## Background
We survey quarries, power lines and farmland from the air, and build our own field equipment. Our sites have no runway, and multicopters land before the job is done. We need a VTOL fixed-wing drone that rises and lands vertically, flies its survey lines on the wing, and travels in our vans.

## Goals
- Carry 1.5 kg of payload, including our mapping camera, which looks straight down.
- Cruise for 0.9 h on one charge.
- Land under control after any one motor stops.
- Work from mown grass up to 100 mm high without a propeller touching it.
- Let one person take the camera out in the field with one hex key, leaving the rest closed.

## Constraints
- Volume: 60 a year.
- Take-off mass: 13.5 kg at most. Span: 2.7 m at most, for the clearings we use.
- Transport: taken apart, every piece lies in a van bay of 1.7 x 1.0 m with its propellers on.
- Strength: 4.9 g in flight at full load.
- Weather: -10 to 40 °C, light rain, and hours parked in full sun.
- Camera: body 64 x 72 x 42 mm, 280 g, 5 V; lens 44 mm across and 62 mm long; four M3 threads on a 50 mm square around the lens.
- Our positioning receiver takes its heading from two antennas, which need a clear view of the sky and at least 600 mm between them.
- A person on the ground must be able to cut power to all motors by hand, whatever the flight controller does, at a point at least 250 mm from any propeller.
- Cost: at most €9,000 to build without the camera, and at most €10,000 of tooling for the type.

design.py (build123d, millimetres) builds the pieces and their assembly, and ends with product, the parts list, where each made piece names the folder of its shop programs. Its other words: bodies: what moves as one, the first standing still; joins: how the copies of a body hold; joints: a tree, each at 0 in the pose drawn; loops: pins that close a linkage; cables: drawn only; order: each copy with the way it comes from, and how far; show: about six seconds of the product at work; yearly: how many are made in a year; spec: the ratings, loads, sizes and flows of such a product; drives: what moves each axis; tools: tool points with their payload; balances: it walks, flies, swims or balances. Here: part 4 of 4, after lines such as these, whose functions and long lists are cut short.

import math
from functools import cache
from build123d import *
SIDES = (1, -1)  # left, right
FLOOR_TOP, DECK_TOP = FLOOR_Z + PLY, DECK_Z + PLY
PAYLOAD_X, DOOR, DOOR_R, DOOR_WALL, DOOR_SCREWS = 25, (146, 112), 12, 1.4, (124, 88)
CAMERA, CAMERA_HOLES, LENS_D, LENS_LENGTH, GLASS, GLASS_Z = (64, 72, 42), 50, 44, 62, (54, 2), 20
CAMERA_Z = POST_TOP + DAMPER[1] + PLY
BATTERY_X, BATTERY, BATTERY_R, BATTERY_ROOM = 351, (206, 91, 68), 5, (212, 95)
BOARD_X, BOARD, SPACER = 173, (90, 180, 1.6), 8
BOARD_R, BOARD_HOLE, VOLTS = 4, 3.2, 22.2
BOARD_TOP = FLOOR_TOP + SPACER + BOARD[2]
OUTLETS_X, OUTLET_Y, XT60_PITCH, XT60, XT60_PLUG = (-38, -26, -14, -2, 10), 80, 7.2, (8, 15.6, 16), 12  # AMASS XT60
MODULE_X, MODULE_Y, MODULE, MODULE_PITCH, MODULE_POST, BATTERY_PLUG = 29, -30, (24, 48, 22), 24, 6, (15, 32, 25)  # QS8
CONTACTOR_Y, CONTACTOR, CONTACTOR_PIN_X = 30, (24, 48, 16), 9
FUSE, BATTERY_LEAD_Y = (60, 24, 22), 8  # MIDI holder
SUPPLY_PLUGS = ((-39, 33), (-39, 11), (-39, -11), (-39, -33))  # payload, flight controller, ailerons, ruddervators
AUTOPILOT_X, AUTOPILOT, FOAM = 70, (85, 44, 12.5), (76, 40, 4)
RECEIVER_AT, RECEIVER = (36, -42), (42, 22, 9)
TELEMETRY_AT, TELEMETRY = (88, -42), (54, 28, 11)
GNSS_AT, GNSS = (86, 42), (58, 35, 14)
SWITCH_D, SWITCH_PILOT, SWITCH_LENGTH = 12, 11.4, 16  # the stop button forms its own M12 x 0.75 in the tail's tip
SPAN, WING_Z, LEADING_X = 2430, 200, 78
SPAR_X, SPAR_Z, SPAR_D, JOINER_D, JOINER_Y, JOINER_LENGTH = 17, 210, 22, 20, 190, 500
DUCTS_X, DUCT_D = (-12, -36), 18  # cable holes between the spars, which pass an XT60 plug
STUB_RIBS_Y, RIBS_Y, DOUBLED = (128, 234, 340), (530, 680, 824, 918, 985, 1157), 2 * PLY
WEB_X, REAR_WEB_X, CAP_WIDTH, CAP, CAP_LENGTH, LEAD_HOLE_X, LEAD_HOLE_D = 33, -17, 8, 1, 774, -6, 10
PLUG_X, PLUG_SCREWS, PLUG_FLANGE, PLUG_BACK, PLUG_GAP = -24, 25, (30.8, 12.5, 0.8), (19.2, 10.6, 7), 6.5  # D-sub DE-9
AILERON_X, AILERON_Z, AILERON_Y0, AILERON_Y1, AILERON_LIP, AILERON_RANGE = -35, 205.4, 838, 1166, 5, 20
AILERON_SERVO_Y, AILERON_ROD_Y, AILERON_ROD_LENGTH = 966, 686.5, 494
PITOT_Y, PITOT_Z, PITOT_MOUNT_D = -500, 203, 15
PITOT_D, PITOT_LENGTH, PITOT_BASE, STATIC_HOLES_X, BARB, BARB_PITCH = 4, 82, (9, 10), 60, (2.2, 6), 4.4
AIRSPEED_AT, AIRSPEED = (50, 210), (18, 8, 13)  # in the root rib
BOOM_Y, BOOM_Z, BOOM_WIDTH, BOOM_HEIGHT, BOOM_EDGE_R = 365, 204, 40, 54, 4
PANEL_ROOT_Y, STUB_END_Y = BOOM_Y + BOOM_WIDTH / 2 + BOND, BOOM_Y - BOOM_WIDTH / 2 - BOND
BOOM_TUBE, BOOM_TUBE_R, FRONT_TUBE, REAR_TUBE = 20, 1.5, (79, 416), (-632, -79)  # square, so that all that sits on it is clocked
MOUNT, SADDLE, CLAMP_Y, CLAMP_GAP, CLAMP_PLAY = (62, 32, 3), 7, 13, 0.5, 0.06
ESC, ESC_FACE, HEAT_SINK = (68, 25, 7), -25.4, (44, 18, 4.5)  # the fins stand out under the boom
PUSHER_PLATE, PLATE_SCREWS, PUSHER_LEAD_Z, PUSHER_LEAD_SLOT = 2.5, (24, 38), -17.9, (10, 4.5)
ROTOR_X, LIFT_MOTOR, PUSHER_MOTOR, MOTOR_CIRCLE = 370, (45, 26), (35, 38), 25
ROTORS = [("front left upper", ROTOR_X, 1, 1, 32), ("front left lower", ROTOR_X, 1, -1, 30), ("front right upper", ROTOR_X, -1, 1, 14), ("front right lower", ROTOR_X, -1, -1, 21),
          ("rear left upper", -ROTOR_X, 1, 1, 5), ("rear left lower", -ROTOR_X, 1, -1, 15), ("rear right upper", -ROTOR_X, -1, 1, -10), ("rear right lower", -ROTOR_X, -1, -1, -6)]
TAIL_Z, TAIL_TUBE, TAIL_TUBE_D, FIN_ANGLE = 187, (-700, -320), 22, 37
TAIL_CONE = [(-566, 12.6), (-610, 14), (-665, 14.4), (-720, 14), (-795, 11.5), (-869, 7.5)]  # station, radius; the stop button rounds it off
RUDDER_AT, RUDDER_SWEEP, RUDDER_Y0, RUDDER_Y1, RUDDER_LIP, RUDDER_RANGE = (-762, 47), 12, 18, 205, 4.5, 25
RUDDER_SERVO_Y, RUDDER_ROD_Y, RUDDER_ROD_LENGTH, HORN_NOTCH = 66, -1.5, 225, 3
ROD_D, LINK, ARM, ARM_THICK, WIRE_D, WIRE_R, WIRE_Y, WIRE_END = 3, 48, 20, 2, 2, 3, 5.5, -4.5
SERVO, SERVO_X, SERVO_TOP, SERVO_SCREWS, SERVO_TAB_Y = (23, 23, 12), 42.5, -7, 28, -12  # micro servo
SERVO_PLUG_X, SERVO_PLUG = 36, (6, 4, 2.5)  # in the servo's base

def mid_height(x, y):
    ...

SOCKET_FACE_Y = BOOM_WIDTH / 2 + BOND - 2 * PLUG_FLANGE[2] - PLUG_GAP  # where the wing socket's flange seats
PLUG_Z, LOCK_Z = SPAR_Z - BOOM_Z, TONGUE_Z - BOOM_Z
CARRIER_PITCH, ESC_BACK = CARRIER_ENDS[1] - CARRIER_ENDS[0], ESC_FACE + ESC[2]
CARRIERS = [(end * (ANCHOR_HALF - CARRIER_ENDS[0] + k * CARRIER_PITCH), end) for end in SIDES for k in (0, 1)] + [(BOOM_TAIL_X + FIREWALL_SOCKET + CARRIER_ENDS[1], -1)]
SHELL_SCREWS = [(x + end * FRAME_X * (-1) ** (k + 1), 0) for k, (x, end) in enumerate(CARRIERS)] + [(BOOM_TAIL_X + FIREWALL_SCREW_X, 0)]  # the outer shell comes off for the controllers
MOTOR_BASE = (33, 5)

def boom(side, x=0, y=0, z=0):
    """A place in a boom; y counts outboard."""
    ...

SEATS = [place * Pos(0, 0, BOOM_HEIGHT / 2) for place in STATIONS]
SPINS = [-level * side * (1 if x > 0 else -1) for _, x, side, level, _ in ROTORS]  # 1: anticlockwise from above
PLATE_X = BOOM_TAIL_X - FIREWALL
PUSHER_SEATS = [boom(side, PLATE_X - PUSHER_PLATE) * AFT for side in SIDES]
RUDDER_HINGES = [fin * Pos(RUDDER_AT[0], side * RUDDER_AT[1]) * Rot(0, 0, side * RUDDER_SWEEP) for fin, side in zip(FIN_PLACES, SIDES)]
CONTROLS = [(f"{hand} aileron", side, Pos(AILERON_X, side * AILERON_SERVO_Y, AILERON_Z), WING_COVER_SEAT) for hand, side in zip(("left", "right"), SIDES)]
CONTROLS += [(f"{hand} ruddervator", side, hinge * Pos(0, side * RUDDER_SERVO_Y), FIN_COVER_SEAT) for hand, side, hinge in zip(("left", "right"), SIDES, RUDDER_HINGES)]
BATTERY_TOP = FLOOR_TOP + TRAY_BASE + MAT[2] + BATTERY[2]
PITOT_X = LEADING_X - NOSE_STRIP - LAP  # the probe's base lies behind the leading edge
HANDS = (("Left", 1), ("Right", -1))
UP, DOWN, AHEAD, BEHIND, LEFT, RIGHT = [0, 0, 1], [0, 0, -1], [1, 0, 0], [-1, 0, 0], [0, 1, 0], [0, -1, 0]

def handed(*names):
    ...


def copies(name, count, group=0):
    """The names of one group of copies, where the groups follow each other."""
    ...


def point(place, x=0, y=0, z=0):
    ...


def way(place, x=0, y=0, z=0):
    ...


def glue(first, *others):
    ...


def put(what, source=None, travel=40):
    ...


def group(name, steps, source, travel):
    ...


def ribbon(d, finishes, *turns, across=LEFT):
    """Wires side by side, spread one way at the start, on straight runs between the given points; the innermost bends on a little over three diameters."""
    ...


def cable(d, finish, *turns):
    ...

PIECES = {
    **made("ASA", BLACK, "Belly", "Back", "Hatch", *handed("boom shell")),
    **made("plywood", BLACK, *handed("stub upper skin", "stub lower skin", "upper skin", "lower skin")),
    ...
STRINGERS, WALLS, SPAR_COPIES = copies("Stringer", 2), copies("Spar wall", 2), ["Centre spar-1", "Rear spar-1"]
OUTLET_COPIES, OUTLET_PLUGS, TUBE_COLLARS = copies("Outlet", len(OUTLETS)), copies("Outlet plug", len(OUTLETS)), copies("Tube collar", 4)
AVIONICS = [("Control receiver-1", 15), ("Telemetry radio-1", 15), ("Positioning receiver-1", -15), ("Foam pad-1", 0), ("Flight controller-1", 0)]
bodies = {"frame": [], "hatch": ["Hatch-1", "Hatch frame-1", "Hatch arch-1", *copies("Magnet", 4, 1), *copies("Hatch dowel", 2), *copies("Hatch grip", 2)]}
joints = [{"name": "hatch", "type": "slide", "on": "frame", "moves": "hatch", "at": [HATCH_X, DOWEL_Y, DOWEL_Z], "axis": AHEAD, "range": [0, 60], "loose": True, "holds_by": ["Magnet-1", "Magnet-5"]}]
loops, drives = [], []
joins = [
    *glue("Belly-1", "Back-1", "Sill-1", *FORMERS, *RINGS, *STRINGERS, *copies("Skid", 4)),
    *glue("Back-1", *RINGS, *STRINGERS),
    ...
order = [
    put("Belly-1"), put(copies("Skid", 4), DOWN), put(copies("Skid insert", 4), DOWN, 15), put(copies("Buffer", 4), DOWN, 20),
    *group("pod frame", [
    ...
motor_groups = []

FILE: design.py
for k, (name, x, side, level, _) in enumerate(ROTORS):
    stator_copy, bell_copy, outward = f"Lift stator-{k + 1}", f"Lift bell-{k + 1}", [0, 0, level]
    blades = f"Lift propeller {'CCW' if SPINS[k] > 0 else 'CW'}-{SPINS[:k + 1].count(SPINS[k])}"
    bodies[f"{name} rotor"] = [bell_copy, blades, f"Hub plate-{k + 1}", *copies("Hub screw with thread lock", 2, k)]
    joints.append({"name": f"{name} rotor", "type": "hinge", "on": "frame", "moves": f"{name} rotor", "at": point(SEATS[k], z=LIFT_MOTOR[1] / 2), "axis": [0, 0, SPINS[k]]})
    drives.append({"joint": f"{name} rotor", "by": [stator_copy, bell_copy], "rated": 0.45, "peak": 0.65, "speed": 30000})
    joins.append([f"Motor mount-{k + 1}", f"{'Front' if x > 0 else 'Rear'} boom tube-{SIDES.index(side) + 1}", "clamp"])
    motor_groups.append((side, [
        *group(f"{name} motor", [put(f"Motor mount-{k + 1}"), put([stator_copy, bell_copy], outward), put(copies("Motor screw with thread lock", 4, k), [0, 0, -level])], outward, 50),
        *([put(copies("Clamp screw with thread lock", 2, k - 1), UP), put(copies("Clamp screw with thread lock", 2, k), DOWN)] if level < 0 else [])]))

# Ailerons and ruddervators
COVERS = [f"{name}-1" for name in handed("wing servo cover", "fin servo cover")]
linkage_steps = []
for k, (name, side, place, seat) in enumerate(CONTROLS):
    n, axis, limit = k + 1, way(place, y=1), AILERON_RANGE if seat > 0 else RUDDER_RANGE
    collars, set_screws = copies("Collar", 2, k), copies("Set screw with thread lock", 2, k)
    bodies.update({name: [f"{name.capitalize()}-1"], f"{name} arm": [f"Servo arm-{n}"], f"{name} pushrod": [f"Pushrod-{n}", *collars, *set_screws]})
    joints += [
        {"name": name, "type": "hinge", "on": "frame", "moves": name, "at": point(place), "axis": axis, "range": [-limit, limit]},
        {"name": f"{name} servo", "type": "hinge", "on": "frame", "moves": f"{name} arm", "at": point(place, LINK, side * SERVO_TOP), "axis": axis},
        {"name": f"{name} pushrod", "type": "hinge", "on": f"{name} arm", "moves": f"{name} pushrod", "at": point(place, LINK, side * ARM_THICK / 2, -ARM), "axis": axis},
    ]
    loops.append({"between": [f"{name} pushrod", name], "at": point(place, 0, side * ARM_THICK / 2, -ARM), "axis": axis})
    drives.append({"joint": name, "by": [f"Servo-{n}", f"Servo arm-{n}"], "rated": 0.2, "peak": 0.35, "speed": 460})
    opening = way(place, z=math.copysign(1, seat))
    linkage_steps.append([
        *group(f"{name} servo", [put(COVERS[k]), put([f"Servo-{n}", f"Servo arm-{n}"], way(place, z=-math.copysign(1, seat))), put(copies("Servo screw", 2, k), way(place, y=side), 15),
                                 put(f"Servo plug-{n}", way(place, y=-side), 10)], opening, 50),
        put(copies("Cover screw", 4, k), opening, 15), put(f"Pushrod-{n}", way(place, y=side), 15), put(collars, way(place, y=-side), 10), put(set_screws, way(place, z=-1), 10)])

# Inner wing, boom, outer wing and fin on each side
order += [put("Tail socket-1", BEHIND, 150), put("Safety stop switch-1", BEHIND, 25)]
rigging = []  # the outer wings go on once both booms are in place, as in the field
for k, (hand, side) in enumerate(HANDS):
    n, out, inward, name = k + 1, [0, side, 0], [0, -side, 0], hand.lower()
    stub_ribs, stub_skins, stub_edge = copies("Stub rib", 3, k), [f"{hand} stub {level} skin-1" for level in ("upper", "lower")], f"{hand} stub leading edge-1"
    joins += [*(join for rib in stub_ribs for join in glue(rib, *SPAR_COPIES, *stub_skins, stub_edge)), *glue(stub_edge, *stub_skins), *glue(*stub_skins)]
    order += [*(put(rib, out, 280) for rib in stub_ribs), put(stub_edge, AHEAD), put(stub_skins[1], out, 280), put(stub_skins[0], UP, 60)]

    anchor, tubes, shells = f"{hand} anchor-1", [f"Front boom tube-{n}", f"Rear boom tube-{n}"], [f"Left boom shell-{n}", f"Right boom shell-{n}"]
    carriers, escs, firewall = copies("Controller carrier", 5, k), copies("Speed controller", 5, k), f"Firewall-{n}"
    pusher = [f"Pusher stator-{n}", f"Pusher bell-{n}"]
    joins += [*glue(anchor, *SPAR_COPIES, *tubes, f"Lock bush-{n}"), *glue(tubes[0], *carriers[:2], f"Boom nose-{n}"), *glue(tubes[1], *carriers[2:], firewall), *glue(SPAR_COPIES[1], f"Rear pin-{n}")]
    joins += [[*pair, "glue"] for pair in zip(carriers, escs)]  # a dab of silicone, until the shells shut it in
    joins += [[firewall, insert_copy, "press"] for insert_copy in copies("Insert", 4, k)]  # knurled and set hot
    bodies[f"{name} pusher"] = [pusher[1], f"Pusher propeller {'CCW' if side > 0 else 'CW'}-1", f"Hub washer-{n}", f"Hub nut with thread lock-{n}"]
    joints.append({"name": f"{name} pusher", "type": "hinge", "on": "frame", "moves": f"{name} pusher", "at": point(PUSHER_SEATS[k], z=PUSHER_MOTOR[1] / 2), "axis": [side, 0, 0]})
    drives.append({"joint": f"{name} pusher", "by": pusher, "rated": 0.35, "peak": 0.5, "speed": 51000})
    order += group(f"{name} boom", [
        put(anchor), put(f"Lock bush-{n}", DOWN), put(f"Wing socket-{n}", out), put(copies("Socket screw", 2, k), out), put(f"Antenna jack-{n}", UP), put(copies("Jack screw", 2, k), UP),
        put(tubes[0], AHEAD, 80), put(tubes[1], BEHIND, 80), *(put(carrier, AHEAD, 300) for carrier in carriers[:2]), *(put(carrier, BEHIND, 520) for carrier in carriers[2:]),
        put(escs, DOWN), put(firewall, BEHIND, 50), put(copies("Insert", 4, k), BEHIND),
        *(step for motor_side, steps in motor_groups if motor_side == side for step in steps),
        put(shells[0], LEFT), put(copies("Shell screw", len(SHELL_SCREWS), 2 * k), LEFT), put(shells[1], RIGHT), put(copies("Shell screw", len(SHELL_SCREWS), 2 * k + 1), RIGHT), put(f"Boom nose-{n}", AHEAD), put(f"Antenna-{n}", UP),
        *group(f"{name} pusher motor", [put(f"Pusher plate-{n}"), put(pusher, BEHIND), put(copies("Pusher screw with thread lock", 4, k), AHEAD)], BEHIND, 30),
        put(copies("Plate screw with thread lock", 4, k), BEHIND, 60)], out, 80)
    order.append(put(f"Rear pin-{n}", out, 50))

    ribs = [f"{rib} rib-{n}" for rib in ("Root", "Pin", "Joiner", "Hinge", "Inner servo", "Outer servo", "Tip")]
    doublers, skins, caps = [f"Root rib-{n + 2}", f"Joiner rib-{n + 2}"], [f"{hand} {level} skin-1" for level in ("upper", "lower")], copies("Spar cap", 2, k)
    main, rear, edge, servo_frame, tip = f"Main web-{n}", f"Rear web-{n}", f"{hand} leading edge-1", f"{hand} servo frame-1", f"{hand} wing tip-1"
    joins += [*glue(main, *ribs, *caps), *glue(rear, *ribs[1:]), *glue(edge, *ribs), *(join for skin, cap in zip(skins, caps) for join in glue(skin, *ribs, cap, rear, edge, tip)), *glue(*skins),
              *glue(f"Joiner-{n}", *ribs[:3]), *glue(ribs[0], f"Lock tongue-{n}"), *glue(servo_frame, *ribs[4:6], skins[0]), *glue(tip, ribs[6])]
    joins += [*glue(doublers[0], ribs[0], main, *skins, f"Joiner-{n}", f"Lock tongue-{n}"), *glue(doublers[1], ribs[2], main, rear, *skins, f"Joiner-{n}")]
    joins += glue(doublers[0], *copies("Plug nut", 2, k))  # so that the plug can be unscrewed from the closed wing
    has_pitot = side < 0
    joins += [*glue(ribs[0], "Airspeed sensor-1"), *glue(edge, "Pitot mount-1", "Pitot tube-1")] if has_pitot else []  # the sensor by a dab of silicone
    rigging += group(f"{name} wing", [
        put(main), put(ribs, DOWN), put(doublers, DOWN), put(rear, UP), put(caps[0], UP), put(caps[1], DOWN), put(f"Joiner-{n}", inward, 330), put(f"Lock tongue-{n}", out, 50),
        put(f"Wing plug-{n}", inward), put(copies("Plug screw", 2, k), inward), put(copies("Plug nut", 2, k), out, 15), put(servo_frame, UP),
        # both hoses are pushed on before the skins close
        *([*group("probe", [put(edge), put("Pitot tube-1", BEHIND, 100)], AHEAD, 40), put("Airspeed sensor-1", inward)] if has_pitot else [put(edge, AHEAD)]),
        put(skins[1], DOWN), put(skins[0], UP), *([put("Pitot mount-1", AHEAD, 100)] if has_pitot else []),
        put(tip, out), put(f"{hand} aileron-1", BEHIND, 60), put(f"Aileron hinge rod-{n}", out, 540), put(f"Rod stop screw-{n}", DOWN, 15), *linkage_steps[k]], out, 220)
    rigging += [put(f"Lock washer-{n}", DOWN), put(f"Wing lock screw with nylon patch-{n}", DOWN)]

    fin, spars, rudder_rod_copy, span = f"{hand} fin-1", [f"Fin spar-{n}", f"Fin rear spar-{n}"], f"Ruddervator hinge rod-{n}", way(RUDDER_HINGES[k], y=side)
    joins += [*glue(fin, *spars, "Tail socket-1"), *glue("Tail socket-1", *spars)]
    order += group(f"{name} fin", [
        put(fin), put(f"{hand} ruddervator-1", way(RUDDER_HINGES[k], -1), 70), put(spars, way(RUDDER_HINGES[k], y=-side), 240), put(rudder_rod_copy, span, 260),
        put(f"Rod stop screw-{n + 2}", way(RUDDER_HINGES[k], z=-1), 15), *linkage_steps[2 + k]], span, 60)
order += rigging

for k, (name, *_, level, _) in enumerate(ROTORS):
    _, blades, plate, *screws = bodies[f"{name} rotor"]
    order += [put(part, [0, 0, level], 20) for part in (blades, plate, screws)]
order += [put(part, BEHIND, 25) for hand, _ in HANDS for part in bodies[f"{hand.lower()} pusher"][1:]]
# What is serviced goes into the closed pod: the payload from below, the rest through the hatch
order += [
    *group("payload", [
        put("Payload door-1"), put("Window-1", UP, 60), put(copies("Post insert", 4), UP, 15), put(copies("Damper", 4), UP, 15),
        *group("camera", [put("Camera plate-1"), put("Camera-1", UP, 80), put(copies("Camera screw with thread lock", 4), DOWN)], UP, 80),
        put(copies("Damper screw with thread lock", 4), UP, 60)], DOWN, 130),
    put(copies("Door screw with nylon patch", 4), DOWN),
    *({"put": [name], "path": [[0, 0, 22], [0, inboard, 0], [170, 0, 0], [0, 0, 130]] if inboard else [[0, 0, 22], [170, 0, 0], [0, 0, 130]]} for name, inboard in AVIONICS),
    {"put": OUTLET_PLUGS, "path": [[0, 0, 20], [12, 0, 0], [0, 0, 140]]}, {"put": ["Battery tray-1"], "path": [[0, 0, 10], [-15, 0, 0], [0, 0, 120]]}, put(copies("Tray screw with thread lock", 4), UP, 80), put("Battery mat-1", UP, 80),
    put("Battery-1", UP, 200), {"put": copies("Battery strap", 2), "in_place": "threaded"}, put("Main fuse-1", UP, 160), put("Battery plug-1", UP, 160),
    *group("hatch", [put("Hatch frame-1"), put(copies("Magnet", 4, 1), UP), put("Hatch arch-1", BEHIND), put(copies("Hatch dowel", 2), BEHIND), put("Hatch-1", UP, 130),
                     put("Hatch grip-1", LEFT), put("Hatch grip-2", RIGHT)], AHEAD, 400),
]

# Supply rails
#   22.2 V, about 90 A in hover at 12.2 kg and 212 A for seconds with all ten motors at full: battery, 150 A fuse, QS8 plug (the isolator), power module, power board.
#   Motor rail: from the contactor on the board through ten fuses (25 A, pushers 30 A) to ten XT60 outlets. The stop button opens the contactor, whatever the flight controller does.
#   Four converters of 3 A take the battery ahead of the contactor, each behind its own fuse:
#     5 V to the flight controller, which feeds receivers, radio and airspeed sensor from current-limited ports; 5 V to the camera and to the flight controller's second input;
#     6 V to the ailerons' servo rail and 6 V to the ruddervators', each 2.4 A with both its servos stalled.
# Loads, on thin-wall ETFE wire
#   Lift motors, 20 A at most, and pushers, 26 A: each has a 40 A controller under the boom's tube, with its own two supply wires and signal lead, and three phases; supply and phases 2.5 mm2.
#   Each controller's motor current limit is set to its motor's figure, 20 A or 26 A, before the boom is closed.
#   Aileron servos and airspeed sensor: a loom to the D-sub in each boom anchor. Ruddervator servos and stop button: leads in the tail tube. Antennas: coax to the positioning receiver.
# Each single orange lead is a loom of supply, return and signal cores; the plugs at the flight controller and the camera, the phases' bullet plugs and the ties are left out
PLUS, MINUS, SIGNAL, COAX = "#b3261e plastic", "black rubber", "#e07b1a plastic", "#b08d57 plastic"
TWIN, PHASES, SERVO_LEAD = [MINUS, PLUS], ["black rubber"] * 3, [MINUS, PLUS, SIGNAL]
POWER_D, THIN_D, SERVO_D = 2.8, 1.6, 1.2
PORT_Z, PLUG_TOP, MODULE_AT = DECK_TOP + FOAM[2] + AUTOPILOT[2], BOARD_TOP + XT60[2] + XT60_PLUG, BOARD_X + MODULE_X
ESC_Z, WAY_Z = ESC_BACK - 3.1, -BOOM_TUBE / 2 - 4.2  # a controller's leads, and those that pass over its back
FRONT_DUCT, REAR_DUCT = DUCTS_X
# For each outlet from the rear: its carrier, then x in the duct and y in the boom of the supply, and of the signal lead
FEEDS = [(3, REAR_DUCT - 3, -5.8, REAR_DUCT + 5.6, -9.6), (4, REAR_DUCT, 0.3, REAR_DUCT - 6.5, 4.3), (2, REAR_DUCT + 3, -4, REAR_DUCT + 7.5, -9),
         (0, FRONT_DUCT - 1.5, -4, FRONT_DUCT - 4.1, -9), (1, FRONT_DUCT + 1.5, -5.8, FRONT_DUCT + 4.1, -9.6)]


def side_cables(side):
    """The leads to one boom, wing and fin."""
    def at(x, y, z):
        return x, side * y, z

    def in_boom(*points):
        return [point(boom(side, *p)) for p in points]

    def from_autopilot(k, x):
        start, height = 32 + 4 * k, 168 + 3 * k
        return [at(start, 19, PORT_Z), at(start, 19, height), at(x, 19, height), at(x, 19, SPAR_Z)]

    def to_controller(carrier, x, y):
        """From the duct down under the tube; beyond the first controller of each end, over the backs of those before."""
        middle, end = CARRIERS[carrier]
        inlet = middle - end * ESC[0] / 2
        run = [(x, y, ESC_Z)] if carrier in (0, 2) else [(x, y, WAY_Z), (inlet - end * 17, y, WAY_Z), (inlet - end * 5, y, ESC_Z)]
        return in_boom((x, y, PLUG_Z), *run, (inlet, y, ESC_Z))

    leads = []
    for k, (carrier, x, y, signal_x, signal_y) in enumerate(FEEDS):
        outlet, height = BOARD_X + OUTLETS_X[k], PLUG_TOP + 11 + 4 * k
        leads += ribbon(POWER_D, TWIN[::-side], at(outlet, OUTLET_Y, PLUG_TOP), at(outlet, OUTLET_Y, height), at(x, OUTLET_Y, height), at(x, OUTLET_Y, SPAR_Z), *to_controller(carrier, x, y))
        leads.append(cable(THIN_D, SIGNAL, *from_autopilot((1, 0, 2, 4, 5)[k], signal_x), *to_controller(carrier, signal_x, signal_y)))
    for (inner, end), (outer, _) in (CARRIERS[:2], CARRIERS[2:4]):
        # the inner controller's phases climb round the tube to the upper motor
        start, foot, level, slot = abs(inner) + ESC[0] / 2, ROTOR_X - MOTOR_BASE[0] / 2, BOOM_HEIGHT / 2 + MOTOR_BASE[1] / 2, ROTOR_X - MOUNT[0] / 2
        upper = [(start, -6.5, ESC_Z), (start + 12, -6.5, ESC_Z), (start + 12, 14.5, ESC_Z), (start + 12, 14.5, 18), (start + 12, -6.5, 18), (slot - 50, -6.5, 18), (slot - 30, 0, 18),
                 (slot - 19, 0, 18), (slot - 5, 0, level), (foot, 0, level)]
        lower = [(abs(outer) + ESC[0] / 2, 0, ESC_Z), (slot - 17, 0, ESC_Z), (slot - 5, 0, -level), (foot, 0, -level)]
        for run in (upper, lower):
            leads += ribbon(POWER_D, PHASES, *in_boom(*((end * x, y, z) for x, y, z in run)))
    start, loom_x, coax_x = CARRIERS[4][0] - ESC[0] / 2, FRONT_DUCT - 7, FRONT_DUCT + 6.8
    return [
        *leads,
        *ribbon(POWER_D, PHASES, *in_boom((start, 0, ESC_Z), (start - 10, 0, ESC_Z), (start - 30, 0, PUSHER_LEAD_Z), (PLATE_X - PUSHER_PLATE - 3, 0, PUSHER_LEAD_Z))),
        cable(3, SIGNAL, *from_autopilot(3, loom_x), *in_boom((loom_x, -19, PLUG_Z), (PLUG_X, -7, PLUG_Z), (PLUG_X, SOCKET_FACE_Y - PLUG_BACK[2], PLUG_Z))),
        cable(2, COAX, *((GNSS_AT[0] - 20 - side * 4, GNSS_AT[1] + side * 3, z) for z in (DECK_TOP + GNSS[2], 190)), at(coax_x + 30, 42 if side > 0 else 10, 190), at(coax_x, 42 if side > 0 else 10, 190),
              at(coax_x, 42 if side > 0 else 10, SPAR_Z), *in_boom((coax_x, -9, PLUG_Z), (0, 0, 10), (0, 0, BOOM_HEIGHT / 2 - 9))),
        *ribbon(SERVO_D, SERVO_LEAD, at(PLUG_X, PANEL_ROOT_Y + PLUG_BACK[2], SPAR_Z), at(PLUG_X, 420, SPAR_Z), at(LEAD_HOLE_X, 490, SPAR_Z), *(at(LEAD_HOLE_X, y, mid_height(LEAD_HOLE_X, y)) for y in RIBS_Y[1:3]),
                at(LEAD_HOLE_X + 1, RIBS_Y[3] - 10, AILERON_Z + 2), at(LEAD_HOLE_X + 1, RIBS_Y[3] + 4, AILERON_Z + 2), at(AILERON_X + SERVO_PLUG_X, AILERON_SERVO_Y + SERVO_LEAD_Y, AILERON_Z), across=AHEAD),
        *ribbon(SERVO_D, SERVO_LEAD, at(32, 3, PORT_Z), at(32, 3, TAIL_Z), at(TAIL_TUBE[0] + 10, 2.5, TAIL_Z + 1),
                *(point(RUDDER_HINGES[SIDES.index(side)], SERVO_PLUG_X, side * y) for y in (-53, RUDDER_SERVO_Y + SERVO_LEAD_Y))),
    ]


def jumper(d, start, end, height):
    """A short lead that rises from one socket and drops into a port of the flight controller."""
    return cable(d, SIGNAL, start, (*start[:2], height), (*end, height), (*end, PORT_Z))


def battery_lead(finish, y, *stations):
    """8 AWG along the top of the pack; a station is (x, height over the pack)."""
    return cable(6.5, finish, *((x, MODULE_Y + y, BATTERY_TOP + z) for x, z in stations))


def hose(k):
    """From a barb of the probe to one of the sensor: total pressure (0) or static (1)."""
    barb, z, x = PITOT_X - PITOT_BASE[1] - BARB[1], PITOT_Z + (k - 0.5) * BARB_PITCH, AIRSPEED_AT[0] + k * BARB_PITCH
    return cable(3.5, "clear", (barb, PITOT_Y, z), (barb - 11.5, PITOT_Y, z), (barb - 11.5, PITOT_Y + 25, z), (x, SENSOR_Y - 25, AIRSPEED_AT[1]), (x, SENSOR_Y - BARB[1], AIRSPEED_AT[1]))


FROM_PACK = [(BATTERY_X + BATTERY[0] / 2 - 12, 0), (BATTERY_X + BATTERY[0] / 2 - 20, FUSE[2] / 2)]
TO_PLUG = [(MODULE_AT, FUSE[2] / 2), (MODULE_AT, BOARD_TOP + MODULE[2] + BATTERY_PLUG[2] - BATTERY_TOP)]
SENSOR_Y, SERVO_LEAD_Y = -PANEL_ROOT_Y - AIRSPEED[2], SERVO_TOP - SERVO[1] - SERVO_PLUG[2]
SUPPLIES = [(BOARD_X + x, y, BOARD_TOP + 6) for x, y in SUPPLY_PLUGS]
CAMERA_FRONT, CAMERA_BACK, CAMERA_PORT_Z = PAYLOAD_X + CAMERA[0] / 2, PAYLOAD_X - CAMERA[0] / 2, CAMERA_Z + CAMERA[2] - 5
LOOP_Z = CAMERA_PORT_Z - 70  # the camera's leads hang down to it
cables = [
    *side_cables(1), *side_cables(-1),
    battery_lead(PLUS, BATTERY_LEAD_Y, *FROM_PACK, (BATTERY_X + FUSE[0] / 2, FUSE[2] / 2)),
    battery_lead(PLUS, BATTERY_LEAD_Y, (BATTERY_X - FUSE[0] / 2, FUSE[2] / 2), *TO_PLUG),
    battery_lead(MINUS, -BATTERY_LEAD_Y, *FROM_PACK, *TO_PLUG),
    *(jumper(3, plug, (108, plug[1] / 2), 168) for plug in SUPPLIES),
    jumper(2, (MODULE_AT - 10, MODULE_Y, BOARD_TOP + MODULE[2]), (100, 0), 176),
    jumper(2, (*TELEMETRY_AT, DECK_TOP + TELEMETRY[2]), (TELEMETRY_AT[0], -17), 164),
    jumper(2, (RECEIVER_AT[0] + 18, RECEIVER_AT[1], DECK_TOP + RECEIVER[2]), (66, -17), 164),
    jumper(2, (*GNSS_AT, DECK_TOP + GNSS[2]), (GNSS_AT[0], 17), 164),
    # the camera's supply and its trigger, each with a loop of slack, so that they unplug under the belly
    cable(2, SIGNAL, SUPPLIES[0], (*SUPPLIES[0][:2], CAMERA_PORT_Z), *((CAMERA_FRONT + x, SUPPLIES[0][1], z) for x, z in ((43, CAMERA_PORT_Z), (43, LOOP_Z), (27, LOOP_Z), (27, CAMERA_PORT_Z))),
          (CAMERA_FRONT, 28, CAMERA_PORT_Z)),
    cable(2, SIGNAL, *((CAMERA_BACK - x, -11, z) for x, z in ((0, CAMERA_PORT_Z), (29, CAMERA_PORT_Z), (29, LOOP_Z), (43, LOOP_Z), (43, 164))), (32, -11, 164), (32, -11, PORT_Z)),
    # the stop button's loop
    cable(2, SIGNAL, (MODULE_AT, CONTACTOR_Y, BOARD_TOP + CONTACTOR[2]), (MODULE_AT, CONTACTOR_Y, TAIL_Z - 4), (-80, CONTACTOR_Y, TAIL_Z - 4), (-280, 0, TAIL_Z - 4), (TAIL_TUBE[0] - 40, 0, TAIL_Z - 4),
          (TAIL_CONE[-1][0] + SWITCH_LENGTH, 0, TAIL_Z)),
    hose(0), hose(1),
    cable(2, SIGNAL, (44, SENSOR_Y, AIRSPEED_AT[1]), (44, -425, 215), (42, -452, 214), (WEB_X, -461, 208), (26, -459, 197.3), (6, -447, 197.3), (PLUG_X + 5, -420, SPAR_Z), (PLUG_X + 5, -PANEL_ROOT_Y - PLUG_BACK[2], SPAR_Z)),
]

LIFT, PUSH = [f"{name} rotor" for name, *_ in ROTORS], ["left pusher", "right pusher"]
SURFACES = [name for name, *_ in CONTROLS]


def surfaces(*angles):
    return dict(zip(SURFACES, angles))


product = {
    "name": "VTOL fixed-wing drone",
    "yearly": 60,
    "pieces": PIECES,
    "bodies": bodies,
    "joins": joins,
    "joints": joints,
    "loops": loops,
    "drives": drives,
    "tools": [{"on": "Camera-1", "at": [PAYLOAD_X, 0, CAMERA_Z - LENS_LENGTH], "payload_kg": 1.5}],  # the camera is part of it
    "balances": True,
    "cables": cables,
    "order": order,
    "show": [
        {"move": dict.fromkeys(LIFT, 1080), "seconds": 1.5, "steady": True},  # hover
        {"move": {**dict.fromkeys(LIFT, 2160), **dict.fromkeys(PUSH, 1080), **surfaces(0, 0, 15, 15)}, "seconds": 1.5, "steady": True},  # transition
        {"move": {**dict.fromkeys(PUSH, 1800), **surfaces(20, -20, 25, -25)}, "seconds": 1, "steady": True},  # cruise, banking each way
        {"move": {**dict.fromkeys(PUSH, 2520), **surfaces(-20, 20, -25, 25)}, "seconds": 1, "steady": True},
        {"move": {**dict.fromkeys(LIFT, 3240), **surfaces(0, 0, 0, 0)}, "seconds": 1.5, "steady": True},  # landing
    ],
    # Watts and hours are those of cruise; hover at 12.2 kg takes 1900 W.
    "spec": {"size": [1470, SPAN, 362], "grams": 10000, "volts": VOLTS, "watts": 400, "run_hours": 0.9, "use": "outdoor", "loads": [
        {"on": "Motor mount-1", "newtons": 48, "way": UP},  # full thrust of a pair of rotors
        {"on": "Main web-1", "newtons": 190, "way": UP},  # an outer wing's lift at 4.9 g
        {"on": "Camera-1", "newtons": 72, "way": DOWN},  # the full payload at 4.9 g
    ]},
}
